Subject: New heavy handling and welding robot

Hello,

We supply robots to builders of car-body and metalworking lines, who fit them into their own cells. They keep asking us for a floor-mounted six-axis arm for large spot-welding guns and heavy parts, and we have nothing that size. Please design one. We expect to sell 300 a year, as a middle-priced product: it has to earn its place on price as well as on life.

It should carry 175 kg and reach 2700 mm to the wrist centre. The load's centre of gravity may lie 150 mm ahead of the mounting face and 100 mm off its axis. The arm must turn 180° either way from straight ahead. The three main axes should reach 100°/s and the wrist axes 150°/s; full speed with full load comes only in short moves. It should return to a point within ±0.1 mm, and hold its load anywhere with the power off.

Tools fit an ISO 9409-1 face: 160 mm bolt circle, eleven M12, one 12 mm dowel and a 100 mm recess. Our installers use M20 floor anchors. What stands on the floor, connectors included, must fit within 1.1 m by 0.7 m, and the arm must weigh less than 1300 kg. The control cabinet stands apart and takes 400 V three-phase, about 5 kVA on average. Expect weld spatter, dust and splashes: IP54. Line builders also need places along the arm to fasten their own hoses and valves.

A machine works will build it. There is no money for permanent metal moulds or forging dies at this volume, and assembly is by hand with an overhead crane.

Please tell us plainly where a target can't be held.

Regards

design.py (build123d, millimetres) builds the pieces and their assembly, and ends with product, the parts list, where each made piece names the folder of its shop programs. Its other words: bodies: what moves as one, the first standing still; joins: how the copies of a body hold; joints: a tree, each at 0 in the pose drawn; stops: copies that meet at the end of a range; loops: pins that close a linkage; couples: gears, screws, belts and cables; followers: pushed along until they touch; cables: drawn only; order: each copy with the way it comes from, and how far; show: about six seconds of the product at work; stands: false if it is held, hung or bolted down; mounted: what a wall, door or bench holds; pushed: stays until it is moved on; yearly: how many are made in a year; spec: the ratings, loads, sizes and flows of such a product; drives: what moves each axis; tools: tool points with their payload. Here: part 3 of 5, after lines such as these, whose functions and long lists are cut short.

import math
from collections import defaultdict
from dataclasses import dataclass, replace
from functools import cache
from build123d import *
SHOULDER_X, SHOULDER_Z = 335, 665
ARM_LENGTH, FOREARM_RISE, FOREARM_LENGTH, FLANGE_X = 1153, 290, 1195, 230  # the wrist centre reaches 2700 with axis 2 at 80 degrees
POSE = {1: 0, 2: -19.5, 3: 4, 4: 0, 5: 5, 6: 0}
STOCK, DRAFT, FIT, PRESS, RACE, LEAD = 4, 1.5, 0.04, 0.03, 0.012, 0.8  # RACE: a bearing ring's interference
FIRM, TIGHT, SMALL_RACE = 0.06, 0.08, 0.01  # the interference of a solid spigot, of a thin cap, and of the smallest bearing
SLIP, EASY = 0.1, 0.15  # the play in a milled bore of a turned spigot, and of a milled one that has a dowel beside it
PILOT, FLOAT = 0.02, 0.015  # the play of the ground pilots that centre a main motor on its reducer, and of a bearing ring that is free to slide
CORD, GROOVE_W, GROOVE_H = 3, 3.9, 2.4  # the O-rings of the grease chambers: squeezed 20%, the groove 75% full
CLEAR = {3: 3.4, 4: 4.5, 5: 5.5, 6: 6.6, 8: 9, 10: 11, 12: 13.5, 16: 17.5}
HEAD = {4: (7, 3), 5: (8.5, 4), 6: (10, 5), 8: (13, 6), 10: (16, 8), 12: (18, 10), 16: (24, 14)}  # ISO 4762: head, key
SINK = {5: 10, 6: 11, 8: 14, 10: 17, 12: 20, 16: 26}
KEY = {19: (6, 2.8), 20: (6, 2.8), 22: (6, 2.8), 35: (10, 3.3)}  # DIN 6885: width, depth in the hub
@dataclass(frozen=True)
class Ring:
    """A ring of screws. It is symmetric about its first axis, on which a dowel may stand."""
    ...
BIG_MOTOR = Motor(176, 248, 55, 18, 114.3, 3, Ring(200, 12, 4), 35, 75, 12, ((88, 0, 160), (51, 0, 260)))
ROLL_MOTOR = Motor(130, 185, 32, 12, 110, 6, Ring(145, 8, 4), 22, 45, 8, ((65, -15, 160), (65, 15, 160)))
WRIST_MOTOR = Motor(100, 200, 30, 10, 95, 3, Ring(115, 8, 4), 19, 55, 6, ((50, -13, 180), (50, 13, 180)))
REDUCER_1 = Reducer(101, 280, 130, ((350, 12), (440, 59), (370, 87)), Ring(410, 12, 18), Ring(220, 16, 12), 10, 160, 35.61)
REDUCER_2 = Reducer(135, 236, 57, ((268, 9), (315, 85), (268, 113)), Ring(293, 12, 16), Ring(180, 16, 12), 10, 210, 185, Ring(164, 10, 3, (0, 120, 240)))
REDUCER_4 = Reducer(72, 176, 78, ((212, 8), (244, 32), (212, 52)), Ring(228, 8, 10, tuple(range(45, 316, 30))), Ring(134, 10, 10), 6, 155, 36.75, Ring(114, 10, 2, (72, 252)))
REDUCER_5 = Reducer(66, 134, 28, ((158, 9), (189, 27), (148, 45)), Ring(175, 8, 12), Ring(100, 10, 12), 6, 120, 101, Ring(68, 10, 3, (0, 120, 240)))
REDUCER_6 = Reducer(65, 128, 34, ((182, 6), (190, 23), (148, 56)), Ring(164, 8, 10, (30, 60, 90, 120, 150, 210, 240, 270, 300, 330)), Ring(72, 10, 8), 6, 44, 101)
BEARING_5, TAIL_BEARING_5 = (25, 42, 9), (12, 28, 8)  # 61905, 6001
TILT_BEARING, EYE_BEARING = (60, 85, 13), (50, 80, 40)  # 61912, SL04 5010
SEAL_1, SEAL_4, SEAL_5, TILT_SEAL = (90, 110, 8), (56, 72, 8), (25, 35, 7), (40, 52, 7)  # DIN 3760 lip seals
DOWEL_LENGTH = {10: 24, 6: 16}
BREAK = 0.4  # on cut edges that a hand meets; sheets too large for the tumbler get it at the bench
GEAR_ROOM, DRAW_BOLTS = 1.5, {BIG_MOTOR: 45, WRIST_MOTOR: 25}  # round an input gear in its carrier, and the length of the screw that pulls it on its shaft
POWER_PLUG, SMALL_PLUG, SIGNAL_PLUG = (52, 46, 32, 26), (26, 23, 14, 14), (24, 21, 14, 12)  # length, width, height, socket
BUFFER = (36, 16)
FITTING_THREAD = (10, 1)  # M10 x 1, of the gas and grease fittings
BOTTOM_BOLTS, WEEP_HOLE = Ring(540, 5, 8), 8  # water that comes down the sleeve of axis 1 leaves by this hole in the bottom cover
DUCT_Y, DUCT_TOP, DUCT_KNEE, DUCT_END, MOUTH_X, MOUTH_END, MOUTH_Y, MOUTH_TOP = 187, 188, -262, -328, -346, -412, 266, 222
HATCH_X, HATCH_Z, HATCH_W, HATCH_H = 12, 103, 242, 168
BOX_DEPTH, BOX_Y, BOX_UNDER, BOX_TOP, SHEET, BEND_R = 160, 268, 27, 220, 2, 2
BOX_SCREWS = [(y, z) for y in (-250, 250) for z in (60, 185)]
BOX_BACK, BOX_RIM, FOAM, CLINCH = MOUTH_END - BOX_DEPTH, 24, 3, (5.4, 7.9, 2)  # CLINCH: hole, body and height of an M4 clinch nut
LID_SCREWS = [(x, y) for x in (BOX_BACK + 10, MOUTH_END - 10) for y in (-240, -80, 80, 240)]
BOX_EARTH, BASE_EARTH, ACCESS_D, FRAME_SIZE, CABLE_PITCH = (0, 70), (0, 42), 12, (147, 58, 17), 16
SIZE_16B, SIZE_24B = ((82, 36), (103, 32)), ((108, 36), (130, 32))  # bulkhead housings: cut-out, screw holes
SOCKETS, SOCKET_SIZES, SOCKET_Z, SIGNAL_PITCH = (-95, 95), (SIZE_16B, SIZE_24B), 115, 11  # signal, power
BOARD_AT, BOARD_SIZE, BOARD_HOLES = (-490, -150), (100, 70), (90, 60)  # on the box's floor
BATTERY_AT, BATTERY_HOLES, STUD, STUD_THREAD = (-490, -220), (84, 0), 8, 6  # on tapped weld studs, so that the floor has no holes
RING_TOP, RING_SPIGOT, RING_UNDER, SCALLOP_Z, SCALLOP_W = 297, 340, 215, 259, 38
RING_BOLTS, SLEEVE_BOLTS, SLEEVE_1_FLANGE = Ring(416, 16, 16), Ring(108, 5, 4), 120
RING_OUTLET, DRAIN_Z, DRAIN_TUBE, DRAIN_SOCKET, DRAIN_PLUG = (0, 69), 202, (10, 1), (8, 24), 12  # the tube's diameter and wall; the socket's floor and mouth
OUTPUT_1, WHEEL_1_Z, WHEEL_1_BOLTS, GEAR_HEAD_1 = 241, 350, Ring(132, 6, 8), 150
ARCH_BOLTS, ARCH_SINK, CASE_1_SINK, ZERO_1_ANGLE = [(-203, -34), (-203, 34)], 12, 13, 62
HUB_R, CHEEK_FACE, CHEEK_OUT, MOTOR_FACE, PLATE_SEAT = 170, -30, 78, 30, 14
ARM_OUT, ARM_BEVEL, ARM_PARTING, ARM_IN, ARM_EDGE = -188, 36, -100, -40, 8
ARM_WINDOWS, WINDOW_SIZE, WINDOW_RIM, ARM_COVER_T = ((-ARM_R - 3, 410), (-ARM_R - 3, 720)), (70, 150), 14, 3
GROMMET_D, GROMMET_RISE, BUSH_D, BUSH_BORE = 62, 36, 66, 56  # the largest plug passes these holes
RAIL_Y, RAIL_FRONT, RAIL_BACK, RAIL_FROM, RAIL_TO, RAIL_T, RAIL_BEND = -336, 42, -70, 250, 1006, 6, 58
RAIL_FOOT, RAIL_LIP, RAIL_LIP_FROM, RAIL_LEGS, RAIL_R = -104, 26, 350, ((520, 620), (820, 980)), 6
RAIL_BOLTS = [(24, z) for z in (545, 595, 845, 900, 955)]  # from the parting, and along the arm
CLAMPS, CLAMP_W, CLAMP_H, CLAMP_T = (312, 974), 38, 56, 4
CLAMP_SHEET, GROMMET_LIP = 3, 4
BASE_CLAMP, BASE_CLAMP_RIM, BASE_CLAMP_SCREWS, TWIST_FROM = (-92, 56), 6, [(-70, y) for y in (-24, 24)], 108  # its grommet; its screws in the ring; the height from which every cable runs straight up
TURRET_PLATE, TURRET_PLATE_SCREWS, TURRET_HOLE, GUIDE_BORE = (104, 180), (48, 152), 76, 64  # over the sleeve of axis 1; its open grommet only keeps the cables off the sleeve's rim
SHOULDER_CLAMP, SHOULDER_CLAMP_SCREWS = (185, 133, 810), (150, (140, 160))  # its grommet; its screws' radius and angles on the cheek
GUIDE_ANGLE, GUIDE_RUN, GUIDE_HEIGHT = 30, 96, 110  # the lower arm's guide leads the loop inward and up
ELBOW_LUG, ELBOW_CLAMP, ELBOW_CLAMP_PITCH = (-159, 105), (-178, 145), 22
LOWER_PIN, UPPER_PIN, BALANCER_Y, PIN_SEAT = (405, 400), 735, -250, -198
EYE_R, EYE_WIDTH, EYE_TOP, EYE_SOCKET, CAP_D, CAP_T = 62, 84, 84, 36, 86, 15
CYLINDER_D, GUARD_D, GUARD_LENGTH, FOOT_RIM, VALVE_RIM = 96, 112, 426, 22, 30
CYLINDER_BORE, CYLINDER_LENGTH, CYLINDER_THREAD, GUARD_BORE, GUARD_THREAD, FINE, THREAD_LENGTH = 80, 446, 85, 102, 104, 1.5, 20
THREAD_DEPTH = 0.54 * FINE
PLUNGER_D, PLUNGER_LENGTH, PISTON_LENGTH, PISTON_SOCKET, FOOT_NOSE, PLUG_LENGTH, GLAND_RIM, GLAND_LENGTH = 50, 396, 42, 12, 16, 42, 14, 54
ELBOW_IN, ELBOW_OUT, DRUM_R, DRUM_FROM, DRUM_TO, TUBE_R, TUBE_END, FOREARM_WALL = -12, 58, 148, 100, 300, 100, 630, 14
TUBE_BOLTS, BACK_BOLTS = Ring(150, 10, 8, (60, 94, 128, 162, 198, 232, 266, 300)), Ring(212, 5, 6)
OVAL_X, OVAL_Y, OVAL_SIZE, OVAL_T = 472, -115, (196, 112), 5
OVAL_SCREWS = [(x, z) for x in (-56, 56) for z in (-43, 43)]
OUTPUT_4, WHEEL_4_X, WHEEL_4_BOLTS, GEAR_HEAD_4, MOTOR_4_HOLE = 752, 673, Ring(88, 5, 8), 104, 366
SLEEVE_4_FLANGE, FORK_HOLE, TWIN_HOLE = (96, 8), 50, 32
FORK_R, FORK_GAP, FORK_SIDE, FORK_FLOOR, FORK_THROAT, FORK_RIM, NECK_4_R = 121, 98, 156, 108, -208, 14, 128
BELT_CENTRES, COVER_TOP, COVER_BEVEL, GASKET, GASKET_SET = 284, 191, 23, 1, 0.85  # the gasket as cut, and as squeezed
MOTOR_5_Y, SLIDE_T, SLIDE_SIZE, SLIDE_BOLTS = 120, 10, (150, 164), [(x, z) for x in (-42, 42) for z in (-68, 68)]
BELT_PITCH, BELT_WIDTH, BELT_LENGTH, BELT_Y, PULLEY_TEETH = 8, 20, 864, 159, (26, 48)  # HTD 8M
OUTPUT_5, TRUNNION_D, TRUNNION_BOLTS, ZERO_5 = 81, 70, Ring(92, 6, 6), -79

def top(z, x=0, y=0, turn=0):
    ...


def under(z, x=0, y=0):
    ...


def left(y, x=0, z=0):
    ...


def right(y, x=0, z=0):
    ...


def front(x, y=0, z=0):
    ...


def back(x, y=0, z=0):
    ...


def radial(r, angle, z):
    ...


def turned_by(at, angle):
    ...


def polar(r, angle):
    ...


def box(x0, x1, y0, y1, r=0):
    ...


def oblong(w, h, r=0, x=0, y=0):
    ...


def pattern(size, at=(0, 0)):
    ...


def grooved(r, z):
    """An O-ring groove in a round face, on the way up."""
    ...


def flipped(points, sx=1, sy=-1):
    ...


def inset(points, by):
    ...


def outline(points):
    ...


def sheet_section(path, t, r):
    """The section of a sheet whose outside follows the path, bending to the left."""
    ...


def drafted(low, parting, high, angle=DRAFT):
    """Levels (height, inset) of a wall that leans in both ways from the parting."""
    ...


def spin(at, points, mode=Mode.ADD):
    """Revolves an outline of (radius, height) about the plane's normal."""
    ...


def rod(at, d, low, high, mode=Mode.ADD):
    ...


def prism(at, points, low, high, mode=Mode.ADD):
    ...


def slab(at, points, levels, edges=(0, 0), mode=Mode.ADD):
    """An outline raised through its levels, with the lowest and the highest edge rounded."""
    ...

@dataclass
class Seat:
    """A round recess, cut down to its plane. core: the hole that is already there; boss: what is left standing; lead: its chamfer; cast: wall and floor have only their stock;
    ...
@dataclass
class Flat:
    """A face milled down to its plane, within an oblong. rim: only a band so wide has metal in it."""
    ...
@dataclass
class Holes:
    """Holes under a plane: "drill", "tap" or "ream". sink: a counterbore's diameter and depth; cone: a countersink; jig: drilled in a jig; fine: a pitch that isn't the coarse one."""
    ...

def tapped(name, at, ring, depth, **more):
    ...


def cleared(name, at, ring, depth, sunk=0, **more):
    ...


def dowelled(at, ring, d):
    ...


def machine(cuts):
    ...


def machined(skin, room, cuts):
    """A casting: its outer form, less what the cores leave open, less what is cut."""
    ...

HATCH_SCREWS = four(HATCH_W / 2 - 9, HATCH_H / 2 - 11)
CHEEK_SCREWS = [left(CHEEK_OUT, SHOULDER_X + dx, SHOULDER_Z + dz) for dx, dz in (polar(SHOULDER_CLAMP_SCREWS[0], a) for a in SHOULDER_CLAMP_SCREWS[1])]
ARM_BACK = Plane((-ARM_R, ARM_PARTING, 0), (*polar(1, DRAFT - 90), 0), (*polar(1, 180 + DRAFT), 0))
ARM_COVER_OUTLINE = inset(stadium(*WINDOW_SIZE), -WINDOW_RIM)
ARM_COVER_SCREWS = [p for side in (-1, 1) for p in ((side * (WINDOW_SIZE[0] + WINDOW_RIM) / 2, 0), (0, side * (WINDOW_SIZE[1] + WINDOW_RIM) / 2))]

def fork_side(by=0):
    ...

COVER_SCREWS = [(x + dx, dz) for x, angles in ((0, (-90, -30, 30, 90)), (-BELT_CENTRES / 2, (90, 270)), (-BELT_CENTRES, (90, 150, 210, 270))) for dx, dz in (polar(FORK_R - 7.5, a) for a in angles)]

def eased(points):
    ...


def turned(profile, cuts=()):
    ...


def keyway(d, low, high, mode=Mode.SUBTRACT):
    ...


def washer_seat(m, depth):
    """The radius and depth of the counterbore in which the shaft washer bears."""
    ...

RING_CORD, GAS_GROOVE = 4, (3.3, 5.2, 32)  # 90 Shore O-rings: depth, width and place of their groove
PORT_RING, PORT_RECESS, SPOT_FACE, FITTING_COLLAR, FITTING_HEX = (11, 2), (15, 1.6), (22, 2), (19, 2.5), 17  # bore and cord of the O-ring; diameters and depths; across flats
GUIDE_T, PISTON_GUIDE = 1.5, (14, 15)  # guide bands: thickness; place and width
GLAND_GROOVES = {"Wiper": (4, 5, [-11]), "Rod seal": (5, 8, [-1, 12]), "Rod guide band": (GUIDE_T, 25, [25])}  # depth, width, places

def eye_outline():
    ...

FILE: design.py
@cache
def eye_skin():
    half = EYE_WIDTH / 2 + STOCK / 2
    with BuildPart() as part:
        slab(right(0), [(x, z + STOCK * (z > 0), r) for x, z, r in eye_outline()], drafted(-half, 0, half))
    return part.part


def eye_room():
    with BuildPart() as part:
        rod(right(0), 72 - 2 * STOCK, -EYE_WIDTH, EYE_WIDTH)
    return part.part


def eye_cuts():
    floor, core, length = EYE_BEARING[2] / 2, 68 - 2 * STOCK, EYE_R + EYE_TOP
    return [*[Flat("side", face(side * EYE_WIDTH / 2, 0, length / 2 - EYE_R + 2), 2 * EYE_R + 4, length + 8, STOCK / 2) for face, side in ((left, 1), (right, -1))],
            Flat("top", top(EYE_TOP), 2 * EYE_R + 8, EYE_WIDTH + 8), Seat("bearing seat", right(floor), EYE_BEARING[1] - RACE, EYE_WIDTH / 2 + floor, core, lead=LEAD),
            Seat("way for the pin", left(floor - 1), 72, EYE_WIDTH / 2 - floor + 1, core),
            Seat("socket", top(EYE_TOP - 24), EYE_SOCKET, 24, lead=LEAD)]


def make_eye():
    return machined(eye_skin(), eye_room(), eye_cuts())


def male_thread(d, z, length):
    """From a shoulder at z: relief and thread."""
    return [(d / 2 - 1.2, z), (d / 2 - 1.2, z + 3), (d / 2, z + 3), (d / 2, z + length)]


def sealed_nose(length):
    """What goes into the cylinder: the thread, and a land with its O-ring groove."""
    land, root, (_, width, at) = (CYLINDER_BORE - SLIP) / 2, CYLINDER_BORE / 2 - GAS_GROOVE[0], GAS_GROOVE
    return [*male_thread(CYLINDER_THREAD, 0, THREAD_LENGTH), (land, THREAD_LENGTH), (land, at), (root, at), (root, at + width), (land, at + width), (land, length, LEAD)]


def spanner_holes(at, r):
    return Holes("holes for a pin spanner", at, [(-r, 0), (r, 0)], "drill", 6, 7, jig=True)


def cylinder_plug_profile():
    spigot = (EYE_SOCKET + FIRM) / 2
    return eased([(0, -VALVE_RIM - 22), (spigot, -VALVE_RIM - 22, LEAD), (spigot, -VALVE_RIM), (CYLINDER_D / 2, -VALVE_RIM, 1), (CYLINDER_D / 2, 0), *sealed_nose(PLUG_LENGTH), (0, PLUG_LENGTH)])


GAS_ANGLES = {"Charging valve": 170, "Pressure gauge": 210, "Burst disc": 250}
GAS_PORTS = {piece: radial(CYLINDER_D / 2 - SPOT_FACE[1], angle, -VALVE_RIM / 2) for piece, angle in GAS_ANGLES.items()}


def gas_port_cuts(at):
    size, pitch = FITTING_THREAD
    return [Seat("spot face", at, *SPOT_FACE), Holes("port", at, [(0, 0)], "tap", size, 14, sink=PORT_RECESS, fine=pitch),
            Holes("gas way", at, [(0, 0)], "drill", 5, CYLINDER_D / 2 - SPOT_FACE[1] - 3, False, jig=True)]


def cylinder_plug_cuts():
    return [Holes("gas way", top(PLUG_LENGTH), [(0, 0)], "drill", 10, PLUG_LENGTH + VALVE_RIM / 2 + 5, jig=True), spanner_holes(under(-VALVE_RIM), 36),
            *[cut for at in GAS_PORTS.values() for cut in gas_port_cuts(at)]]


def make_cylinder_plug():
    return turned(cylinder_plug_profile(), cylinder_plug_cuts())


def female_thread(d, outside):
    """A tube's end, from the relief outward."""
    end = THREAD_LENGTH + 1
    return [(d / 2 + 0.2, end + 3), (d / 2 + 0.2, end), (d / 2, end), (d / 2, 0), (outside / 2, 0, 0.5)]


def cylinder_profile():
    """The thread's core, 83.4, clears the O-ring, 81.4, and a cone of 20 degrees leads it into the bore."""
    relief, cone = THREAD_LENGTH + 4, (CYLINDER_THREAD - CYLINDER_BORE) / 2 - THREAD_DEPTH
    end = [(CYLINDER_BORE / 2, relief + cone / math.tan(math.radians(20))), (CYLINDER_BORE / 2 + cone, relief), *female_thread(CYLINDER_THREAD, CYLINDER_D)]
    return eased(end + [(p[0], CYLINDER_LENGTH - p[1], *p[2:]) for p in end[::-1]])


def make_cylinder():
    return turned(cylinder_profile())


def gland_profile():
    bore, r = PLUNGER_D / 2 + 0.25, PLUNGER_D / 2
    grooves = [p for depth, width, places in GLAND_GROOVES.values() for z in places for p in ((bore, z), (r + depth, z), (r + depth, z + width), (bore, z + width))]
    return eased([(bore, -GLAND_RIM, 0.5), (CYLINDER_D / 2, -GLAND_RIM, 1), (CYLINDER_D / 2, 0), *sealed_nose(GLAND_LENGTH), (bore, GLAND_LENGTH, 0.5), *grooves[::-1]])


def gland_cuts():
    return [spanner_holes(under(-GLAND_RIM), 39)]


def make_gland():
    return turned(gland_profile(), gland_cuts())


def plunger_profile():
    """Its spigot passes through the guard's foot into the eye; the cone at its top leads it through the seals."""
    r, spigot, end = PLUNGER_D / 2, (EYE_SOCKET + FIRM) / 2, -FOOT_NOSE - FOOT_RIM - 22
    return eased([(0, end), (spigot, end, LEAD), (spigot, 0), (r, 0, 0.5), (r, PLUNGER_LENGTH - 7), (r - 2.5, PLUNGER_LENGTH), (0, PLUNGER_LENGTH)])


def plunger_cuts():
    return [Holes("piston screw", top(PLUNGER_LENGTH), [(0, 0)], "tap", 16, 40, jig=True)]


def make_plunger():
    return turned(plunger_profile(), plunger_cuts())


PISTON_SEAT = PISTON_LENGTH - 16


def piston_profile():
    r, root, socket, (at, width) = CYLINDER_BORE / 2 - 0.5, CYLINDER_BORE / 2 - GUIDE_T, (PLUNGER_D + FIT) / 2, PISTON_GUIDE
    return eased([(socket, 0, 0.5), (r, 0, 1), (r, at), (root, at), (root, at + width), (r, at + width), (r, PISTON_LENGTH, 1), (SINK[16] / 2, PISTON_LENGTH, 0.5), (SINK[16] / 2, PISTON_SEAT),
                  (CLEAR[16] / 2, PISTON_SEAT), (CLEAR[16] / 2, PISTON_SOCKET), (socket, PISTON_SOCKET)])


def piston_cuts():
    return [Holes("gas ways, which also take a pin spanner", top(PISTON_LENGTH), Ring(62, 6, 4).points, "drill", 6, PISTON_LENGTH, False, jig=True)]


def make_piston():
    return turned(piston_profile(), piston_cuts())


def guard_foot_profile():
    bore = (EYE_SOCKET + FIRM + FIT) / 2
    return eased([(bore, -FOOT_RIM, 0.5), (GUARD_D / 2, -FOOT_RIM, 1), (GUARD_D / 2, 0), *male_thread(GUARD_THREAD, 0, FOOT_NOSE), (bore, FOOT_NOSE, LEAD)])


def guard_foot_cuts():
    return [Holes("drains, which also take a pin spanner", top(FOOT_NOSE), [(0, side * (EYE_WIDTH / 2 + 3)) for side in (-1, 1)], "drill", 6, FOOT_NOSE + FOOT_RIM, False, jig=True)]


def make_guard_foot():
    return turned(guard_foot_profile(), guard_foot_cuts())


def guard_tube_profile():
    return eased([(GUARD_BORE / 2, THREAD_LENGTH + 4), *female_thread(GUARD_THREAD, GUARD_D), (GUARD_D / 2, GUARD_LENGTH, 2), (GUARD_BORE / 2, GUARD_LENGTH, 0.5)])


def make_guard_tube():
    return turned(guard_tube_profile())


# Plates and sheet
WASHER_T = 1.6


def slide_cuts():
    return [Seat("pilot bore", top(-0.5), WRIST_MOTOR.pilot, SLIDE_T + 0.5, WRIST_MOTOR.pilot - 4, lead=0.5), tapped("motor screws", top(SLIDE_T), WRIST_MOTOR.ring, SLIDE_T, blind=False, jig=True)]


def slide_slots():
    return [oblong(15, CLEAR[8], CLEAR[8] / 2, *p) for p in SLIDE_BOLTS]


def make_motor_slide():
    with BuildPart() as part:
        prism(Plane.XY, oblong(*SLIDE_SIZE, 30), 0, SLIDE_T)
        for slot in slide_slots():
            prism(Plane.XY, slot, 0, SLIDE_T, Mode.SUBTRACT)
        machine(slide_cuts())
    return part.part


def plate(points, t, holes=(), windows=()):
    """A flat sheet; holes are (diameter, places)."""
    with BuildPart() as part:
        with BuildSketch():
            add(outline(points))
            for window in windows:
                add(outline(window), mode=Mode.SUBTRACT)
            for d, places in holes:
                with Locations(*places):
                    Circle(d / 2, mode=Mode.SUBTRACT)
        extrude(amount=t)
    return part.part


STANDOFFS = pattern(BOARD_HOLES, BOARD_AT) + pattern(BATTERY_HOLES, BATTERY_AT)
SIDE_COVER = (oblong(HATCH_W, HATCH_H, 5), SHEET, [(CLEAR[5], HATCH_SCREWS)])
BOX_LID = (box(MOUTH_END - BOX_DEPTH - 22, MOUTH_END - 0.5, -BOX_Y - 5, BOX_Y + 5, 3), SHEET, [(CLEAR[4], LID_SCREWS)])
REAR_COVER = (oblong(BACK_BOLTS.d + 20, BACK_BOLTS.d + 20, BACK_BOLTS.d / 2 + 10), 3, [(CLEAR[5], BACK_BOLTS.points), (BUSH_D, [(0, 0)])])
BOTTOM_COVER = (oblong(BOTTOM_BOLTS.d + 20, BOTTOM_BOLTS.d + 20, BOTTOM_BOLTS.d / 2 + 10), SHEET, [(CLEAR[5], BOTTOM_BOLTS.points), (WEEP_HOLE, [(0, 0)])])
TUBE_COVER = (oblong(*OVAL_SIZE, OVAL_SIZE[1] / 2), OVAL_T, [(CLEAR[5], OVAL_SCREWS)])
COVER_GASKET = (fork_side(), GASKET, [(CLEAR[5], COVER_SCREWS)], [fork_side(FORK_RIM)])
ARM_COVER = (ARM_COVER_OUTLINE, ARM_COVER_T, [(CLEAR[5], ARM_COVER_SCREWS), (GROMMET_D, [(0, -GROMMET_RISE)])])
BOARD = (oblong(*BOARD_SIZE), 1.6, [(3.2, pattern(BOARD_HOLES))])


def make_side_cover():
    return plate(*SIDE_COVER)


def make_bottom_cover():
    return plate(*BOTTOM_COVER)


def make_box_lid():
    with BuildPart() as part:
        add(plate(*BOX_LID))
        chamfer([edge for face in faces().filter_by(Plane.XY) for edge in face.outer_wire().edges()], BREAK)
    return part.part


def make_rear_cover():
    return plate(*REAR_COVER)


def make_arm_cover():
    return plate(*ARM_COVER)


HARNESS_PLATE = (oblong(*TURRET_PLATE, 24), CLAMP_SHEET, [(CLEAR[5], pattern(TURRET_PLATE_SCREWS)), (TURRET_HOLE, [(0, 0)])])


def make_harness_plate():
    return plate(*HARNESS_PLATE)


@dataclass
class Bracket:
    """A sheet with one square bend, whose outer corner is the y axis of its plane. The foot, of these outlines and holes, lies along +x; the leg has a grommet's hole so high up, with this rim round it."""
    at: Plane
    foot: list
    holes: list
    bore: float
    height: float
    rim: float = 14

    half = property(lambda b: b.bore / 2 + b.rim)
    grommet = property(lambda b: b.at.from_local_coords((CLAMP_SHEET / 2, 0, b.height)))


BENT = 2 * CLAMP_SHEET + 1  # foot and leg are flat from here on


def seen_from(at, source, points):
    """An outline or places on one plane, in another that lies on it."""
    return [(*tuple(at.to_local_coords(source.from_local_coords(p[:2])))[:2], *p[2:]) for p in points]


def base_bracket():
    """It hangs under the ring. The notch in its foot rests against the sleeve's flange."""
    x, z = BASE_CLAMP
    at, half = under(RING_UNDER, x), GROMMET_D / 2 + BASE_CLAMP_RIM
    holes = [(d, seen_from(at, under(RING_UNDER), places)) for d, places in ((CLEAR[6], BASE_CLAMP_SCREWS), (SLEEVE_1_FLANGE + 0.4, [(0, 0)]))]
    return Bracket(at, [[(BENT, -half), (40, -half, 2), (40, half, 2), (BENT, half)]], holes, GROMMET_D, RING_UNDER - z, BASE_CLAMP_RIM)


def shoulder_bracket():
    x, y, z = SHOULDER_CLAMP
    at, half = Plane((x, CHEEK_OUT, z), (0, 0, -1), (0, 1, 0)), GROMMET_D / 2 + 14
    screws_ = [p for place in CHEEK_SCREWS for p in seen_from(at, place, [(0, 0)])]
    toe = screws_[1][0] + 12
    return Bracket(at, [[(BENT, -half), (screws_[0][0] + 10, -half, 12), (toe, -16, 8), (toe, 6, 8), (30, half, 12), (BENT, half)]], [(CLEAR[6], screws_)], GROMMET_D, y - CHEEK_OUT)


def guide_cover():
    """The lower window's cover, with an ear."""
    window, heading, half = back(ARM_WINDOWS[0][0], ARM_PARTING, ARM_WINDOWS[0][1]), Vector(0, *polar(1, GUIDE_ANGLE)), GROMMET_D / 2 + 14
    at = Plane(window.from_local_coords((0, -GROMMET_RISE)) + heading * GUIDE_RUN, -heading, window.z_dir)
    return Bracket(at, [seen_from(at, window, ARM_COVER_OUTLINE), box(BENT, GUIDE_RUN, -half, half)], [(d, seen_from(at, window, places)) for d, places in ARM_COVER[2]], GROMMET_D, GUIDE_HEIGHT)

def elbow_bracket():
    at, half, run = left(ELBOW_LUG[1], ELBOW_CLAMP[0]), TWIN_HOLE / 2 + 14, ELBOW_LUG[0] - ELBOW_CLAMP[0]
    return Bracket(at, [[(BENT, -half), (run + 11, -half, 6), (run + 11, half, 6), (BENT, half)]], [(CLEAR[6], pattern((0, ELBOW_CLAMP_PITCH), (run, 0)))], TWIN_HOLE, ELBOW_CLAMP[1] - ELBOW_LUG[1])


BASE_BRACKET, SHOULDER_BRACKET, GUIDE_COVER, ELBOW_BRACKET = base_bracket(), shoulder_bracket(), guide_cover(), elbow_bracket()


def bracket_leg(b):
    return [(-b.half, BENT), (b.half, BENT), (b.half, b.height + b.half, b.half - 10), (-b.half, b.height + b.half, b.half - 10)]


def make_bracket(b):
    with BuildPart() as part:
        prism(right(0), sheet_section([(0, BENT), (0, 0), (BENT, 0)], CLAMP_SHEET, CLAMP_SHEET), -b.half, b.half)
        prism(front(0), bracket_leg(b), 0, CLAMP_SHEET)
        for points in b.foot:
            prism(Plane.XY, points, 0, CLAMP_SHEET)
        machine([Holes("grommet", front(CLAMP_SHEET), [(0, b.height)], "drill", b.bore, CLAMP_SHEET, False), *[Holes("holes", top(CLAMP_SHEET), places, "drill", d, CLAMP_SHEET, False) for d, places in b.holes]])
    return part.part


def tube_cover_cuts():
    return [Holes("countersinks", top(OVAL_T), OVAL_SCREWS, "drill", CLEAR[5], OVAL_T, False, cone=11.2, jig=True)]


def make_tube_cover():
    with BuildPart() as part:
        add(plate(*TUBE_COVER[:2]))
        machine(tube_cover_cuts())
    return part.part


def make_cover_gasket():
    return plate(*COVER_GASKET)


def make_battery_board():
    return plate(*BOARD)


# The connector box is welded tight from its wall, floor, front and rim. The lid is screwed down on the rim's nuts, which limit the foam's squeeze to 33%
SOCKET_SCREWS = [p for y, (_, holes) in zip(SOCKETS, SOCKET_SIZES) for p in pattern(holes, (y, SOCKET_Z))]
SOCKET_WINDOWS = [oblong(*window, 2, y, SOCKET_Z) for y, (window, _) in zip(SOCKETS, SOCKET_SIZES)]
FRAME_SCREWS = [p for y in SOCKETS for p in pattern(SIZE_24B[1], (y, SOCKET_Z))]
FRAME_WINDOWS = [oblong(*SIZE_24B[0], 2, y, SOCKET_Z) for y in SOCKETS]
RIM_TOP, BOX_INSIDE = BOX_TOP - CLINCH[2], MOUTH_END - SHEET
WALL_SPAN = (BOX_UNDER + SHEET, RIM_TOP - SHEET)
WALL_HOLES = [(ACCESS_D, [*BOX_SCREWS, BASE_EARTH]), (CLEAR[6], [BOX_EARTH]), (CLINCH[0], SOCKET_SCREWS)]
BOX_PLAN = [(BOX_BACK, -BOX_Y, BEND_R + SHEET), (MOUTH_END, -BOX_Y), (MOUTH_END, BOX_Y), (BOX_BACK, BOX_Y, BEND_R + SHEET)]
BOX_OPENING = box(BOX_BACK + BOX_RIM, MOUTH_END - BOX_RIM, BOX_RIM - BOX_Y, BOX_Y - BOX_RIM, 6)


def make_connector_box():
    with BuildPart() as part:
        prism(Plane.XY, sheet_section([(BOX_INSIDE, BOX_Y), (BOX_BACK, BOX_Y), (BOX_BACK, -BOX_Y), (BOX_INSIDE, -BOX_Y)], SHEET, BEND_R), *WALL_SPAN)
        for window in SOCKET_WINDOWS:
            prism(front(BOX_BACK), window, 0, SHEET, Mode.SUBTRACT)
        machine([Holes("holes", front(BOX_BACK + SHEET), places, "drill", d, SHEET, False) for d, places in WALL_HOLES])
    return part.part


def make_box_floor():
    with BuildPart() as part:
        add(plate(BOX_PLAN, SHEET))
        chamfer(edges().group_by(Axis.Z)[0], BREAK)
    return part.part


BOX_FRONT = (box(-BOX_Y, BOX_Y, *WALL_SPAN), SHEET, [(CLEAR[6], [*BOX_SCREWS, BASE_EARTH]), (CLINCH[0], FRAME_SCREWS)], FRAME_WINDOWS)


def make_box_front():
    with BuildPart() as part:
        add(plate(*BOX_FRONT))
        ends = faces().sort_by(Axis.X)
        chamfer([edge for face in (ends[0], ends[-1]) for edge in face.edges().filter_by(Axis.Y)], BREAK)
    return part.part


def make_box_rim():
    return plate(BOX_PLAN, SHEET, [(CLINCH[0], LID_SCREWS)], [BOX_OPENING])


def make_lid_gasket():
    return plate(inset(BOX_PLAN, 1), FOAM, [(CLINCH[1] + 0.6, LID_SCREWS)], [BOX_OPENING])


RAIL_TIP = [(RAIL_FRONT, RAIL_LIP_FROM), (RAIL_FRONT, RAIL_FROM), (RAIL_BACK + 26, RAIL_FROM), (RAIL_BACK + 7, RAIL_FROM + 42), (RAIL_BACK + 7, RAIL_LIP_FROM)]  # without a lip, clear of the guard tube


def rail_paths():
    """The rail's outside, seen along the arm: where it has only a lip, and where its legs reach the arm's back."""
    bend, slope, foot = Vector(RAIL_BACK, RAIL_Y), Vector(*polar(1, 180 - RAIL_BEND)), ARM_BACK.offset(RAIL_T)
    knee = bend + slope * ((foot.origin - bend).dot(foot.z_dir) / slope.dot(foot.z_dir))
    return [[tuple(p)[:2] for p in (*leg, bend, Vector(RAIL_FRONT, RAIL_Y))] for leg in ([bend + slope * RAIL_LIP], [foot.from_local_coords((ARM_PARTING - RAIL_FOOT, 0)), knee])]


def make_hose_rail():
    with BuildPart() as part:
        lip, leg = rail_paths()
        for path, span in ((lip, (RAIL_LIP_FROM, RAIL_TO)), *((leg, span) for span in RAIL_LEGS)):
            prism(Plane.XY, sheet_section(path, RAIL_T, RAIL_R), *span)
        prism(right(RAIL_Y + RAIL_T), RAIL_TIP, 0, RAIL_T)
        cut_faces = faces().filter_by(lambda f: f.is_planar and any(abs(e.length - RAIL_T) < 1e-3 for e in f.edges()))
        chamfer(cut_faces.edges().filter_by(lambda e: abs(e.length - RAIL_T) > 1e-3), BREAK)
        machine([Holes("screws", ARM_BACK.offset(RAIL_T), RAIL_BOLTS, "drill", CLEAR[10], RAIL_T, False)])
    return part.part


CLAMP_SPAN = RAIL_FRONT - RAIL_BACK - 7  # a closed loop, through which the user straps the tool's hoses


def make_hose_clamp():
    with BuildPart() as part:
        prism(Plane.XY, sheet_section([(-CLAMP_SPAN, 0), (-CLAMP_SPAN, -CLAMP_H), (0, -CLAMP_H), (0, 0)], CLAMP_T, CLAMP_T), -CLAMP_W / 2, CLAMP_W / 2)
    return part.part


# Bought units, to their outer sizes
def make_motor(m):
    """Case with stator, brake and encoder. The flange face is at z = 0 and the sockets are on +x."""
    h, neck, flute, pilot = m.frame / 2, 0.315 * m.frame, 0.08 * m.frame, (m.pilot - (PILOT if m is BIG_MOTOR else FIT)) / 2
    notch, corner = (m.ring.d / 2 - HEAD[m.ring.size][0] / 2 - 2) * math.sqrt(2) - neck, (m.ring.d / 2 + m.ring.size + 1) * math.sqrt(2) - h
    around = lambda quarter: [(x * c - y * s, x * s + y * c, *r) for c, s in ((1, 0), (0, 1), (-1, 0), (0, -1)) for x, y, *r in quarter]
    with BuildPart() as part:
        prism(Plane.XY, around([(h, corner), (corner, h)]), 0, m.flange)
        prism(Plane.XY, around([(h, neck, 2), (notch, neck, flute), (neck, notch, flute), (neck, h, 2)]), m.flange, m.length)
        prism(Plane.XY, around([(round(0.58 * h), 0.28 * h), (0.28 * h, round(0.58 * h))]), m.length, m.length + 0.45 * m.cap)
        spin(Plane.XY, [(0, m.length), (0.47 * h, m.length), (0.47 * h, m.length + m.cap, 4), (0, m.length + m.cap)])
        spin(Plane.XY, eased([(0, -m.pilot_length), (pilot, -m.pilot_length, 0.5), (pilot, 0), (0, 0)]))
        if m is ROLL_MOTOR:  # cooling ribs
            for turn in (90, 180, 270):
                for k in range(-2, 3):
                    prism(top(0, turn=turn), oblong(8, 7, 0, h, 14 * k), m.flange + 6, m.length - 30, Mode.SUBTRACT)
        for at, plug in zip(sockets(m), plugs_of(m)):
            prism(at, socket_outline(plug), -2, 9)
        spin(Plane.XY, [(0, -m.pilot_length), *rotor_outline(m, 0.05)], Mode.SUBTRACT)
        machine([cleared("screws", top(m.flange), m.ring, m.flange)])
    return part.part


def rotor_outline(m, air=0):
    """Journal, magnet core, brake disc and encoder disc."""
    shaft, length = m.journal / 2 + air, m.length
    points = [(shaft, -m.pilot_length)]
    for r, low, high in ((0.25 * m.frame, 0.14 * length, 0.7 * length), (0.29 * m.frame, 0.8 * length, 0.84 * length), (0.17 * m.frame, length + 0.5 * m.cap, length + 0.6 * m.cap)):
        points += [(shaft, low - 10 * air), (r + 10 * air, low - 10 * air), (r + 10 * air, high + 10 * air), (shaft, high + 10 * air)]
    return points[:-1] + [(0, points[-1][1])]


def key(d, low, high):
    prism(front(0), oblong(KEY[d][0] - 0.02, high - low, (KEY[d][0] - 0.02) / 2, 0, (low + high) / 2), 0, d / 2 + KEY[d][1] - 0.3)


def rotor_cuts(m):
    return [Holes("centre thread", under(-m.shaft_length), [(0, 0)], "tap", m.centre, 2.5 * m.centre)]


def make_rotor(m):
    """Rotor with its shaft and the DIN 6885 key that comes in it."""
    with BuildPart() as part:
        end = eased([(0, -m.shaft_length), ((m.shaft - 0.02) / 2, -m.shaft_length, LEAD), ((m.shaft - 0.02) / 2, -m.shoulder), (m.journal / 2, -m.shoulder)])
        spin(Plane.XY, [*end, *rotor_outline(m)[1:]])
        key(m.shaft, 3 - m.shaft_length, -0.25 * m.shaft_length)
        machine(rotor_cuts(m))
    return part.part


def sockets(m, turns=(0, 0)):
    return [turned_by(Plane(at, (0, 0, -1), (1, 0, 0)), turn) for at, turn in zip(m.sockets, turns)]


def plugs_of(m):
    return (POWER_PLUG if m is BIG_MOTOR else SMALL_PLUG), SIGNAL_PLUG


def socket_outline(plug):
    return oblong(plug[3], plug[3], plug[3] / 4)


def make_plug(plug):
    """A keyed angle plug; its cable leaves along +x."""
    with BuildPart() as part:
        slab(Plane.XY, oblong(*plug[:2], 3), [(0, 0), (plug[2], 1)])
        if plug is POWER_PLUG:
            slab(top(plug[2]), oblong(22, 22, 4), [(0, 0), (10, 1)])  # its latch
        prism(Plane.XY, inset(socket_outline(plug), PRESS / 2), 0, 10, Mode.SUBTRACT)
    return part.part


def pin_ring(r, air):
    """Where the case reaches into the carrier: the ring of pins, between the two main bearings."""
    edge, deep = r.carrier / 2 + air, 0.045 * r.carrier
    return [(edge, 0.3 * r.length - air), (edge - deep, 0.3 * r.length + deep - air), (edge - deep, 0.72 * r.length - deep + air), (edge, 0.72 * r.length + air)]


def case_cuts(r):
    t, seat = r.flange_to - r.flange_from, top(r.flange_to)
    if r is REDUCER_4:
        return [tapped("screws", seat, r.case_ring, t, blind=False)]
    if r is REDUCER_6:
        return [cleared("screws", under(r.steps[0][1]), r.case_ring, r.flange_to - r.steps[0][1], 23)]
    return [cleared("screws", under(r.flange_from), r.case_ring, t, CASE_1_SINK * (r is REDUCER_1))] + [dowelled(seat, r.case_ring, r.dowel)] * (r.dowel == 10)


def make_reducer_case(r):
    nose, tail, start = (r.nose - FIT) / 2, (r.tail - (PILOT if r is REDUCER_2 else FIT)) / 2, r.steps[0][1]
    with BuildPart() as part:
        spin(Plane.XY, eased([(r.carrier / 2 + 0.05, start), (nose, start, LEAD), (nose, r.flange_from), (r.flange / 2, r.flange_from, 0.5), (r.flange / 2, r.flange_to, 0.5), (tail, r.flange_to),
                              *grooved(tail, r.tail_groove), (tail, r.length, LEAD), (r.carrier / 2 + 0.05, r.length), *pin_ring(r, 0.05)[::-1]]))
        machine(case_cuts(r))
    return part.part


def carrier_cuts(r):
    size = r.out_ring.size
    bolts = tapped("screws", under(0), r.out_ring, 1.9 * size) if r in (REDUCER_1, REDUCER_6) else cleared("through bolts", top(r.length), r.out_ring, r.length, size + 1)
    openings = [Holes("openings", under(0), flipped(r.openings.points), "drill", r.openings.size, r.length, False)] if r.openings else []
    return [bolts, dowelled(under(0), r.out_ring, r.dowel), *openings]


def spur_stage(r, air):
    """The input gear's rim, where it meets the crankshafts' spur gears."""
    return [(r.bore / 2 - 0.05 + air, 0.66 * r.length - air), (r.bore / 2 + 5 + air, 0.66 * r.length - air), (r.bore / 2 + 5 + air, 0.78 * r.length + air), (r.bore / 2 - 0.05 + air, 0.78 * r.length + air)]


TAIL_BEARING_Z, BEARING_5_Z = 2, REDUCER_5.length - BEARING_5[2]


def carrier_bore(r):
    """On the way up. Reducer 5 has seats for the two bearings of its input shaft, whose outer rings slide, with 0.3 of end play between the shoulders."""
    if r is REDUCER_5:
        tail, head, shoulder = (TAIL_BEARING_5[1] + FLOAT) / 2, (BEARING_5[1] + FLOAT) / 2, TAIL_BEARING_Z + TAIL_BEARING_5[2] + 0.3
        return [(tail, 0, 0.5), (tail, shoulder), (tail - 2, shoulder), (tail - 2, shoulder + 4), (r.bore / 2 + 0.45, shoulder + 4), *spur_stage(r, 0.5), (r.bore / 2 + 0.45, BEARING_5_Z - 1),
                (head - 2, BEARING_5_Z - 1), (head - 2, BEARING_5_Z), (head, BEARING_5_Z), (head, r.length, 0.5)]
    return [(r.bore / 2, 0), *(spur_stage(r, 0.05) if r in CENTRE_GEARS else []), (r.bore / 2, r.length, LEAD)]


def make_reducer_carrier(r):
    edge, (inner, outer) = (r.carrier - FIT) / 2, ((r.seal + CORD + side * GROOVE_W) / 2 for side in (-1, 1))
    with BuildPart() as part:
        spin(Plane.XY, eased([(inner, 0), (inner, GROOVE_H), (outer, GROOVE_H), (outer, 0), (edge, 0, LEAD), *pin_ring(r, -FIT / 2), (edge, r.length), *carrier_bore(r)[::-1]]))
        machine(carrier_cuts(r))
    return part.part


CENTRE_GEARS = {REDUCER_1: (SEAL_1[0] + 4, GEAR_HEAD_1, WHEEL_1_Z + 3 - OUTPUT_1, WHEEL_1_BOLTS), REDUCER_4: (SEAL_4[0] + 4, GEAR_HEAD_4, OUTPUT_4 - WHEEL_4_X + 3, WHEEL_4_BOLTS)}


def centre_gear_cuts(r):
    _, _, end, ring = CENTRE_GEARS[r]
    return [tapped("wheel screws", top(end), ring, end - r.length - 1, blind=False)]


def make_centre_gear(r):
    bore, head, end, _ = CENTRE_GEARS[r]
    start, journal, rim = 0.35 * r.length, r.bore / 2 - 0.05, (head - FIT) / 2
    return turned(eased([(bore / 2, start), (journal, start), *spur_stage(r, 0), (journal, r.length + 1), (rim, r.length + 1), (rim, end, 0.5), (bore / 2, end)]), centre_gear_cuts(r))


def gear_grip(m):
    return DRAW_BOLTS[m] - 2 * m.centre


def make_input_gear(r, m, face):
    """A solid reducer's input gear, for the motor whose flange is at face. A screw draws it against the shaft's end, and it goes in with the motor."""
    floor, end, tip, hole = face - m.shaft_length, r.length + 8, r.bore / 2 - GEAR_ROOM, CLEAR[m.centre] / 2
    with BuildPart() as part:
        spin(Plane.XY, eased([(hole, floor - gear_grip(m)), (tip, floor - gear_grip(m), 1), (tip, end), (m.shaft / 2, end, LEAD), (m.shaft / 2, floor), (hole, floor)]))
        keyway(m.shaft, floor, end)
    return part.part


INPUT_5_D, PULLEY_HUB, PULLEY_FACE, PULLEY_FLANGE, END_WASHER_T = 20, 17, BELT_WIDTH + 2, 1.5, 2
PULLEY_SEAT, SMALL_PULLEY_DEPTH, SMALL_PULLEY_HUB = BELT_Y - OUTPUT_5, BELT_Y + PULLEY_FACE + PULLEY_FLANGE - MOTOR_5_Y, (50, 38)  # the hub's diameter, and its length with the teeth


def input_shaft_cuts():
    return [Holes("pulley screw", top(PULLEY_SEAT + PULLEY_HUB - 0.5), [(0, 0)], "tap", 8, 18)]


def make_input_shaft():
    r, end, shoulder = REDUCER_5, PULLEY_SEAT + PULLEY_HUB - 0.5, TAIL_BEARING_Z + TAIL_BEARING_5[2]
    tail, body, seat, track, stub = (TAIL_BEARING_5[0] + SMALL_RACE) / 2, r.bore / 2 - 0.05, (BEARING_5[0] + RACE) / 2, (SEAL_5[0] - FIT) / 2, (INPUT_5_D - 0.02) / 2
    with BuildPart() as part:
        spin(Plane.XY, eased([(0, TAIL_BEARING_Z), (tail, TAIL_BEARING_Z, 0.5), (tail, shoulder), (tail + 2, shoulder), (tail + 2, shoulder + 6), (body, shoulder + 6), *spur_stage(r, 0), (body, BEARING_5_Z),
                              (seat, BEARING_5_Z), (seat, r.length), (track, r.length), (track, PULLEY_SEAT, LEAD), (stub, PULLEY_SEAT), (stub, end, 0.5), (0, end)]))
        prism(front(INPUT_KEY.position.X, 0, INPUT_KEY.position.Z), inset(KEY_OUTLINE, PRESS / 2), 0, 6, Mode.SUBTRACT)
        machine(input_shaft_cuts())
    return part.part


def make_key():
    with BuildPart() as part:
        prism(front(0), KEY_OUTLINE, 0, 6)
    return part.part


INPUT_KEY, KEY_OUTLINE = Pos(INPUT_5_D / 2 - 3.5, 0, PULLEY_SEAT + 8.2), oblong(KEY[INPUT_5_D][0], 16, KEY[INPUT_5_D][0] / 2)


def bearing_track(size, air):
    bore, outside, width = size
    middle, ball = (bore + outside) / 4, (outside - bore) / 7
    return [(middle + air, 0), (middle + air, width / 4 - air), (middle + ball + air, width / 2 - width / 8), (middle + ball + air, width / 2 + width / 8), (middle + air, 3 * width / 4 + air), (middle + air, width)]


def make_inner_ring(size):
    return turned([(size[0] / 2, 0), *bearing_track(size, -0.04), (size[0] / 2, size[2])])


def make_outer_ring(size):
    return turned(eased([(size[1] / 2, 0, 0.3), *bearing_track(size, 0.04), (size[1] / 2, size[2], 0.3)]))


def make_lip_seal(size):
    shaft, outside, width, t = size[0] / 2, size[1] / 2, size[2], size[2] / 4
    return turned([(outside, 0), (outside, width), (shaft + 1, width), (shaft - 0.3, t), (shaft + 1.25 * t, t), (shaft + 1.5 * t, width - t), (outside - t, width - t), (outside - t, 0)])


def make_o_ring(bore, cord):
    with BuildPart() as part:
        Torus((bore + cord) / 2, cord / 2)
    return part.part


def make_rod_seal():
    r, (depth, width, _) = PLUNGER_D / 2, GLAND_GROOVES["Rod seal"]
    return turned([(r + 0.2, 0), (r + depth, 0), (r + depth + 0.3, width - 1.5), (r + depth - 1, width - 0.5), (r + depth / 2, 3), (r + 1, width - 0.5), (r - 0.3, width - 1.5)])


def make_wiper():
    r, (depth, width, _) = PLUNGER_D / 2, GLAND_GROOVES["Wiper"]
    return turned([(r - 0.3, 0), (r + depth + 0.2, 0), (r + depth + 0.2, width), (r + 1, width)])


def make_guide_band(bore, width):
    """Its slit isn't drawn"""
    return turned(box(bore / 2 + FIT / 2, bore / 2 + GUIDE_T - FIT / 2, 0.1, width - 0.1))


PITCH_R = [z * BELT_PITCH / math.tau for z in PULLEY_TEETH]
PULLEY_R = [r - 0.686 for r in PITCH_R]
BELT_SPAN = BELT_LENGTH / 2 - math.pi * sum(PITCH_R) / 2
MOTOR_5_X = -(BELT_SPAN + math.sqrt(BELT_SPAN ** 2 - 2 * (PITCH_R[1] - PITCH_R[0]) ** 2)) / 2


def pulley_teeth(k, low):
    """The HTD 8M form: grooves 3.5 deep with round floors, open flanks and tips of radius 0.8."""
    r, teeth = PULLEY_R[k], PULLEY_TEETH[k]
    mouth = math.sqrt(r ** 2 - 2.75 ** 2)
    groove = [(mouth, -2.75, 0.8), (r - 3.5, -2.35, 2.5), (r - 3.5, 2.35, 2.5), (mouth, 2.75, 0.8)]
    prism(Plane.XY, [(x * c - y * s, x * s + y * c, radius) for c, s in (polar(1, n * 360 / teeth) for n in range(teeth)) for x, y, radius in groove], low, low + PULLEY_FACE)


def make_small_pulley():
    with BuildPart() as part:
        pulley_teeth(0, PULLEY_FLANGE)
        for z in (0, PULLEY_FLANGE + PULLEY_FACE):
            rod(Plane.XY, 2 * PITCH_R[0] + 5, z, z + PULLEY_FLANGE)
        rod(Plane.XY, SMALL_PULLEY_HUB[0], 0, SMALL_PULLEY_HUB[1])
        rod(Plane.XY, WRIST_MOTOR.shaft, 0, SMALL_PULLEY_HUB[1], Mode.SUBTRACT)
        keyway(WRIST_MOTOR.shaft, 0, SMALL_PULLEY_HUB[1])
        r, sunk = washer_seat(WRIST_MOTOR, SMALL_PULLEY_DEPTH)
        rod(Plane.XY, 2 * r, 0, sunk, Mode.SUBTRACT)
    return part.part


def make_large_pulley():
    with BuildPart() as part:
        pulley_teeth(1, 0)
        spin(Plane.XY, [(0, 0), (INPUT_5_D / 2, 0), (INPUT_5_D / 2, PULLEY_HUB), (PULLEY_R[1] - 10, PULLEY_HUB), (PULLEY_R[1] - 10, PULLEY_FACE), (0, PULLEY_FACE)], Mode.SUBTRACT)
        keyway(INPUT_5_D, 0, PULLEY_HUB)
    return part.part


def make_belt():
    small, large = PULLEY_R
    slope = math.degrees(math.asin((small - large) / MOTOR_5_X))
    def run(by):
        a, b = [[Vector(x, 0) + Vector(*polar(r + by, t)) for t in turns] for x, r, turns in ((0, large, (-90 - slope, 0, 90 + slope)), (MOTOR_5_X, small, (90 + slope, 180, 270 - slope)))]
        return Wire([Edge.make_three_point_arc(*a), Edge.make_line(a[2], b[0]), Edge.make_three_point_arc(*b), Edge.make_line(b[2], a[0])])
    with BuildPart() as part:
        extrude(Face(run(2.6), [run(0)]), BELT_WIDTH, dir=(0, 0, 1))
    return part.part


# The harness as it lies in its bushes: each cable's place across the bundle, and its diameter
BUNDLE = {(6, "power"): (-5, -3), (6, "encoder"): (-4, 5.5), (5, "power"): (5, 3), (5, "encoder"): (4, -5.5), (4, "power"): (0, 14), (4, "encoder"): (-10, 12),
          (3, "power"): (-2, -15.5), (3, "encoder"): (11, -11), (2, "power"): (19, -2), (2, "encoder"): (17, 11), (1, "power"): (-19, -2), (1, "encoder"): (9, 17)}
CABLE_D = {(axis, lead): 6.5 if lead == "encoder" else 13 if axis < 4 else 9 for axis, lead in BUNDLE}
TWIN_LANES = {"power": 6, "encoder": -6}
BUSH_SPAN, GROMMET_CONE, GROMMET_TIP, BUSH_GRIP = (-14, 5), 24, 48, 1.5  # the grip is a side's


def cable_holes(first_axis):
    """They are moulded 1 smaller than their cables, and drawn as these stretch them."""
    return [Holes("cable", top(30), [at], "drill", CABLE_D[lead] + 0.1, 60, False) for lead, at in BUNDLE.items() if lead[0] >= first_axis]


def twin_holes(axis):
    return [Holes("cable", top(20), [(x, 0)], "drill", CABLE_D[axis, lead] + 0.1, 40, False) for lead, x in TWIN_LANES.items()]


def make_bush(d, bore):
    (low, high), r = BUSH_SPAN, d / 2
    return turned(eased([(bore / 2, low, 2), (r + BUSH_GRIP, low, 2.5), (r + BUSH_GRIP, 0), (r + 6, 0), (r + 6, high, 2), (bore / 2, high, 2)]))


def sheet_grommet_profile(d, bore=0, flare=0):
    r, t, lip = d / 2, CLAMP_SHEET / 2, GROMMET_LIP
    half = [(r + 0.3, t), (r + lip, t), (r + lip, t + lip, 1.5), (bore / 2, t + lip, flare)]
    return eased(flipped(half)[::-1] + half)


def make_clamp_grommet(d, holes):
    return turned(sheet_grommet_profile(d), holes)


def make_turret_grommet():
    return turned(sheet_grommet_profile(TURRET_HOLE, GUIDE_BORE, 3))


def make_cable_insert():
    r, half = BUSH_BORE / 2 + 0.5, (BUSH_SPAN[1] - BUSH_SPAN[0]) / 2
    return turned(eased([(0, -half), (r, -half, 1), (r, half, 1), (0, half)]), cable_holes(1))


def make_grommet(d, t, first_axis, way=1):
    """In a cover of that thickness; its long cone, outside, eases the cables' bend. way: -1 where they leave the link."""
    r = d / 2
    profile = [(0, -GROMMET_CONE), (GROMMET_TIP / 2, -GROMMET_CONE, 1), (r - 2, -5), (r + 5, -5, 2), (r + 5, 0), (r + 0.3, 0), (r + 0.3, t), (r + 2, t), (r + 2, t + 5, 1.5), (0, t + 5)]
    return turned(eased(flipped(profile, 1, way)), cable_holes(first_axis))


def make_wrist_insert():
    r = FORK_HOLE / 2 + BUSH_GRIP
    return turned(eased([(0, -5), (r, -5, 2), (r, 5, 2), (0, 5)]), cable_holes(5))


def make_twin_grommet():
    r = TWIN_HOLE / 2 + 0.5
    return turned(eased([(0, -FOREARM_WALL), (r, -FOREARM_WALL, 1), (r, 0), (r + 2.5, 0), (r + 2.5, 3, 1), (0, 3)]), twin_holes(4))


def frame_place(axis):
    return CABLE_PITCH * (axis - 3.5)


def make_cable_frame(lead):
    """A split entry frame for a size 24 B cut-out, whose grommets seal and grip six cables."""
    w, h, t = FRAME_SIZE
    with BuildPart() as part:
        prism(Plane.XY, oblong(w, h, 5), 0, t)
        machine([Holes("screws", top(t), pattern(SIZE_24B[1]), "drill", CLEAR[4], t, False, (8, t - 5)),
                 *[Holes("cable", top(t), [(frame_place(axis), 0)], "drill", CABLE_D[axis, lead] + 0.1, t, False) for axis in POSE]])
    return part.part


def make_blanking_plug(d):
    return turned(eased([(0, -5), (d / 2 + 0.2, -5, 1), (d / 2 + 0.2, 0), (d / 2 + 2, 0), (d / 2 + 2, 1.5, 0.8), (0, 1.5)]))


def make_buffer():
    return turned(eased([(0, -14), (5, -14, 0.6), (5, 0), (BUFFER[0] / 2, 0), (BUFFER[0] / 2, BUFFER[1], 3), (0, BUFFER[1])]))


def make_fitting(d, height):
    """Valve, gauge or burst disc, on a stud with a flat collar and a hexagon."""
    stud, (collar, t) = FITTING_THREAD[0] / 2, FITTING_COLLAR
    with BuildPart() as part:
        spin(Plane.XY, eased([(0, -10), (stud, -10, 0.6), (stud, 0), (collar / 2, 0), (collar / 2, t), (stud, t), (stud, t + 5), (d / 2, t + 5), (d / 2, height, 1), (0, height)]))
        with BuildSketch(Plane.XY.offset(t)):
            RegularPolygon(FITTING_HEX / 2, 6, major_radius=False)
        extrude(amount=5)
    return part.part


def make_drain_elbow():
    """A swivel elbow: its stud goes up into the ring, and its socket, with an O-ring of its own, looks along +y."""
    drop, bore = RING_UNDER - DRAIN_Z, 7
    with BuildPart() as part:
        spin(Plane.XY, eased([(0, -drop - 8), (7.5, -drop - 8, 1), (7.5, 0), (FITTING_THREAD[0] / 2, 0), (FITTING_THREAD[0] / 2, 8, 0.6), (0, 8)]))
        rod(left(0, 0, -drop), 15.6, 5, DRAIN_SOCKET[1])
        rod(Plane.XY, bore, -drop - 4, 8, Mode.SUBTRACT)
        rod(left(0, 0, -drop), bore - 0.5, 0, DRAIN_SOCKET[0], Mode.SUBTRACT)
        rod(left(0, 0, -drop), DRAIN_TUBE[0] + SLIP, *DRAIN_SOCKET, Mode.SUBTRACT)
    return part.part

def make_socket(size):
    """A bulkhead housing with its insert: pins down in the power socket's mouth, a block of sleeves standing in the signal socket's."""
    (length, width), holes = size
    with BuildPart() as part:
        prism(Plane.XY, oblong(holes[0] + 10, 43, 4), 0, 5)
        prism(Plane.XY, oblong(length + 12, 43, 5), 5, 28)
        prism(Plane.XY, oblong(length - 4, width - 2, 3), -20, 0)
        prism(Plane.XY, oblong(length + 4, 35, 3), 16, 28, Mode.SUBTRACT)
        if size is SIZE_24B:
            with Locations((0, 0, 16)), GridLocations(15, 9, 6, 3):
                Cylinder(2, 10, align=(Align.CENTER, Align.CENTER, Align.MIN))
        else:
            prism(Plane.XY, oblong(length - 12, 24, 2), 16, 27)
        machine([Holes("screws", top(5), pattern(holes), "drill", CLEAR[4], 5, False)])
    return part.part


def make_battery():
    with BuildPart() as part:
        prism(Plane.XY, oblong(BATTERY_HOLES[0] + 12, 36, 4), 0, 2)
        slab(Plane.XY, oblong(62, 36, 4), [(2, 0), (30, 1)], (0, 2))
        machine([Holes("screws", top(2), pattern(BATTERY_HOLES), "drill", CLEAR[3], 2, False)])
    return part.part


def make_screw(standard, d, length):
    head, across = HEAD.get(d, (5.6, 0))
    shank = [(0, -length), (d / 2 - 0.5, -length), (d / 2, 0.5 - length)]
    crown, outline_ = {"ISO4762": (d, [(d / 2, 0), (head / 2, 0), (head / 2, 0.9 * d), (head / 2 - 0.1 * d, d)]), "ISO4026": (0, [(d / 2, 0)]),
                       "ISO7380": (0.55 * d, [(d / 2, 0), (0.95 * d, 0), (0.95 * d, 0.1 * d), (0.75 * d, 0.35 * d), (0.42 * d, 0.55 * d)]),
                       "ISO10642": (0, [(d / 2, -0.62 * d), (1.12 * d, 0)]), "ISO7045": (2.4, [(d / 2, 0), (2.8, 0), (2.8, 1.1), (1.6, 2.4)])}[standard]
    with BuildPart() as part:
        spin(Plane.XY, [*shank, *outline_, (0, crown)])
        with BuildSketch(Plane.XY.offset(crown)):
            RegularPolygon((across if standard == "ISO4762" else d / 2) / 2, 6, major_radius=False)
        extrude(amount=-0.45 * d, mode=Mode.SUBTRACT)
    return part.part


def make_nut():
    with BuildPart() as part:
        with BuildSketch():
            RegularPolygon(5, 6, major_radius=False)
            Circle(3, mode=Mode.SUBTRACT)
        extrude(amount=5.2)
    return part.part


def make_clinch_nut():
    hole, body, height = CLINCH
    return turned([(2, -0.9), (hole / 2, -0.9), (hole / 2, 0), (body / 2, 0), (body / 2, height), (2, height)])


def make_washer():
    return turned(box(4.2, 8, 0, WASHER_T))


def make_end_washer():
    return turned(box(4.2, 12, 0, END_WASHER_T))


def make_dowel(d):
    return turned(eased([(0, 0), (d / 2, 0, d / 10), (d / 2, DOWEL_LENGTH[d], d / 10), (0, DOWEL_LENGTH[d])]))


def make_standoff():
    return turned([(0, 0), (2.75, 0), (2.75, 0.8), (2.5, 0.8), (2.5, STUD), (1.5, STUD), (1.5, STUD - STUD_THREAD), (0, STUD - STUD_THREAD)])


BASE = Rot(0, 0, -90)
TURRET = BASE * Rot(0, 0, POSE[1])
LOWER_ARM = TURRET * Pos(SHOULDER_X, 0, SHOULDER_Z) * Rot(0, POSE[2], 0)
ELBOW = LOWER_ARM * Pos(0, 0, ARM_LENGTH) * Rot(0, POSE[3], 0)
FORK = ELBOW * Pos(FOREARM_LENGTH, 0, FOREARM_RISE) * Rot(POSE[4], 0, 0)
TILT = FORK * Rot(0, POSE[5], 0)
TOOL = TILT * Rot(POSE[6], 0, 0)
STRUT_RUN = Vector(SHOULDER_X - LOWER_PIN[0], SHOULDER_Z - LOWER_PIN[1]) + Vector(*polar(UPPER_PIN, 90 - POSE[2]))
STRUT, STRUT_LENGTH = TURRET * Pos(LOWER_PIN[0], BALANCER_Y, LOWER_PIN[1]) * Rot(0, math.degrees(math.atan2(STRUT_RUN.X, STRUT_RUN.Y)), 0), STRUT_RUN.length
FRAMES = {"base": BASE, "turret": TURRET, "lower arm": LOWER_ARM, "forearm": ELBOW, "fork": FORK, "tilt housing": TILT, "flange": TOOL, "plunger": STRUT, "cylinder": STRUT, "stop lever": BASE,
          "centre gear 1": TURRET, "rotor 1": TURRET, "rotor 2": TURRET, "rotor 3": ELBOW, "centre gear 4": ELBOW, "rotor 4": ELBOW, "input shaft 5": FORK, "rotor 5": FORK, "rotor 6": TILT}
PLACES, BODIES, JOINS = defaultdict(list), {body: [] for body in FRAMES}, []
LEADS = {}  # where each motor's two cables end


def spot(body, *p):
    return [round(v, 3) for v in (FRAMES[body] * Pos(*p)).position]


def way(body, *v):
    return [round(v, 6) for v in (FRAMES[body] * Pos(*v)).position - FRAMES[body].position]


def moved(at, point):
    return Plane(at.from_local_coords(point), at.x_dir, at.z_dir)


def put(piece, body, at=Plane.XY, points=((0, 0),), come=1, travel=60, join=None):
    """A step of the assembly: copies on a plane of their link. They come from its normal's side (1), from behind it (-1), or from a given way; join: the copy that holds them, and how."""
    names = []
    for p in points:
        PLACES[piece].append(FRAMES[body] * at.location * Pos(*p))
        names.append(f"{piece}-{len(PLACES[piece])}")
    BODIES[body] += names
    JOINS.extend([name, *join] for name in names if join)
    return {"put": names, "from": way(body, *(come if isinstance(come, tuple) else at.z_dir * come)), "travel": travel}


def last(piece):
    return f"{piece}-{len(PLACES[piece])}"


def together(first, *others):
    return {**first, "put": [name for step in (first, *others) for name in step["put"]]}


def group(name, body, come, travel, *steps):
    """Steps that are done aside, and the step that brings the result in."""
    flat = [s for step in steps for s in (step if isinstance(step, list) else [step])]
    return [{"group": name, "steps": [{"put": flat[0]["put"]} if "put" in flat[0] else flat[0], *flat[1:]]}, {"put": ["@" + name], "from": way(body, *come), "travel": travel}]


def screws(size, length, body, at, points, kind="Screw", travel=0):
    return put(f"{kind} M{size}x{length}", body, at, points, travel=travel or length + 10)


def bolts(ring, length, body, at, **more):
    return screws(ring.size, length, body, at, ring.points, **more)


def dowel(d, body, at, ring, into):
    return put(f"Dowel {d}", body, at.offset(-DOWEL_LENGTH[d] / 2), ring.dowel, travel=30, join=(into, "press"))


def grease_plug(body, at, points=((0, 0),), piece="Grease plug"):
    return put(piece, body, at.offset(-1), points, travel=25)


def o_ring(bore, body, at, come=0):
    """It is laid on a face from the given side, or else stretched into its groove."""
    step = put(f"O-ring {bore:.0f}", body, at, come=come or 1, travel=20)
    return step if come else {"put": step["put"], "in_place": "opened"}


def spigot_seal(d, body, at):
    return o_ring(d - 2 * GROOVE_H, body, at)


def pilot_seal(m, body, flange):
    return o_ring(m.pilot - 2 * CORD, body, flange.offset(-m.pilot_length - GROOVE_H / 2), 1)


def reducer(size, name, case, carrier, drive=None, part=""):
    """Case, carrier and a captive input as one unit, with the O-rings of its output face and its tail. case, carrier and drive: (body, plane)."""
    r = {1: REDUCER_1, 2: REDUCER_2, 4: REDUCER_4, 5: REDUCER_5, 6: REDUCER_6}[size]
    return [together(put(f"{name} case", *case), put(f"{name} carrier", *carrier), *([put(f"{name} {part}", *drive)] if drive else [])),
            o_ring(r.seal, carrier[0], carrier[1].offset(GROOVE_H / 2), -1), spigot_seal(r.tail, case[0], case[1].offset(r.tail_groove))]


def input_gear(name, axis, m, out, face):
    """On the shaft of the motor whose flange lies so far behind the output face."""
    seat = out.offset(face - m.shaft_length - gear_grip(m))
    return [put(f"{name} input gear", f"rotor {axis}", out, come=-1, travel=m.shaft_length), screws(m.centre, DRAW_BOLTS[m], f"rotor {axis}", Plane(seat.origin, seat.x_dir, -seat.z_dir), [(0, 0)])]


# The harness's trunk, by its corners. Its free loops are longer than the way between their grommets at either end of the range: about 820 for 645 at axis 2, 1270 for 750 at axis 3, and 975 for 630 to motor 3
TRUNK_BEND = 62
TO_AXIS = [("base", -270, 0, 100), ("base", -215, 0, 100), ("base", BASE_CLAMP[0] - 35, 0, BASE_CLAMP[1]), ("base", 0, 0, BASE_CLAMP[1])]
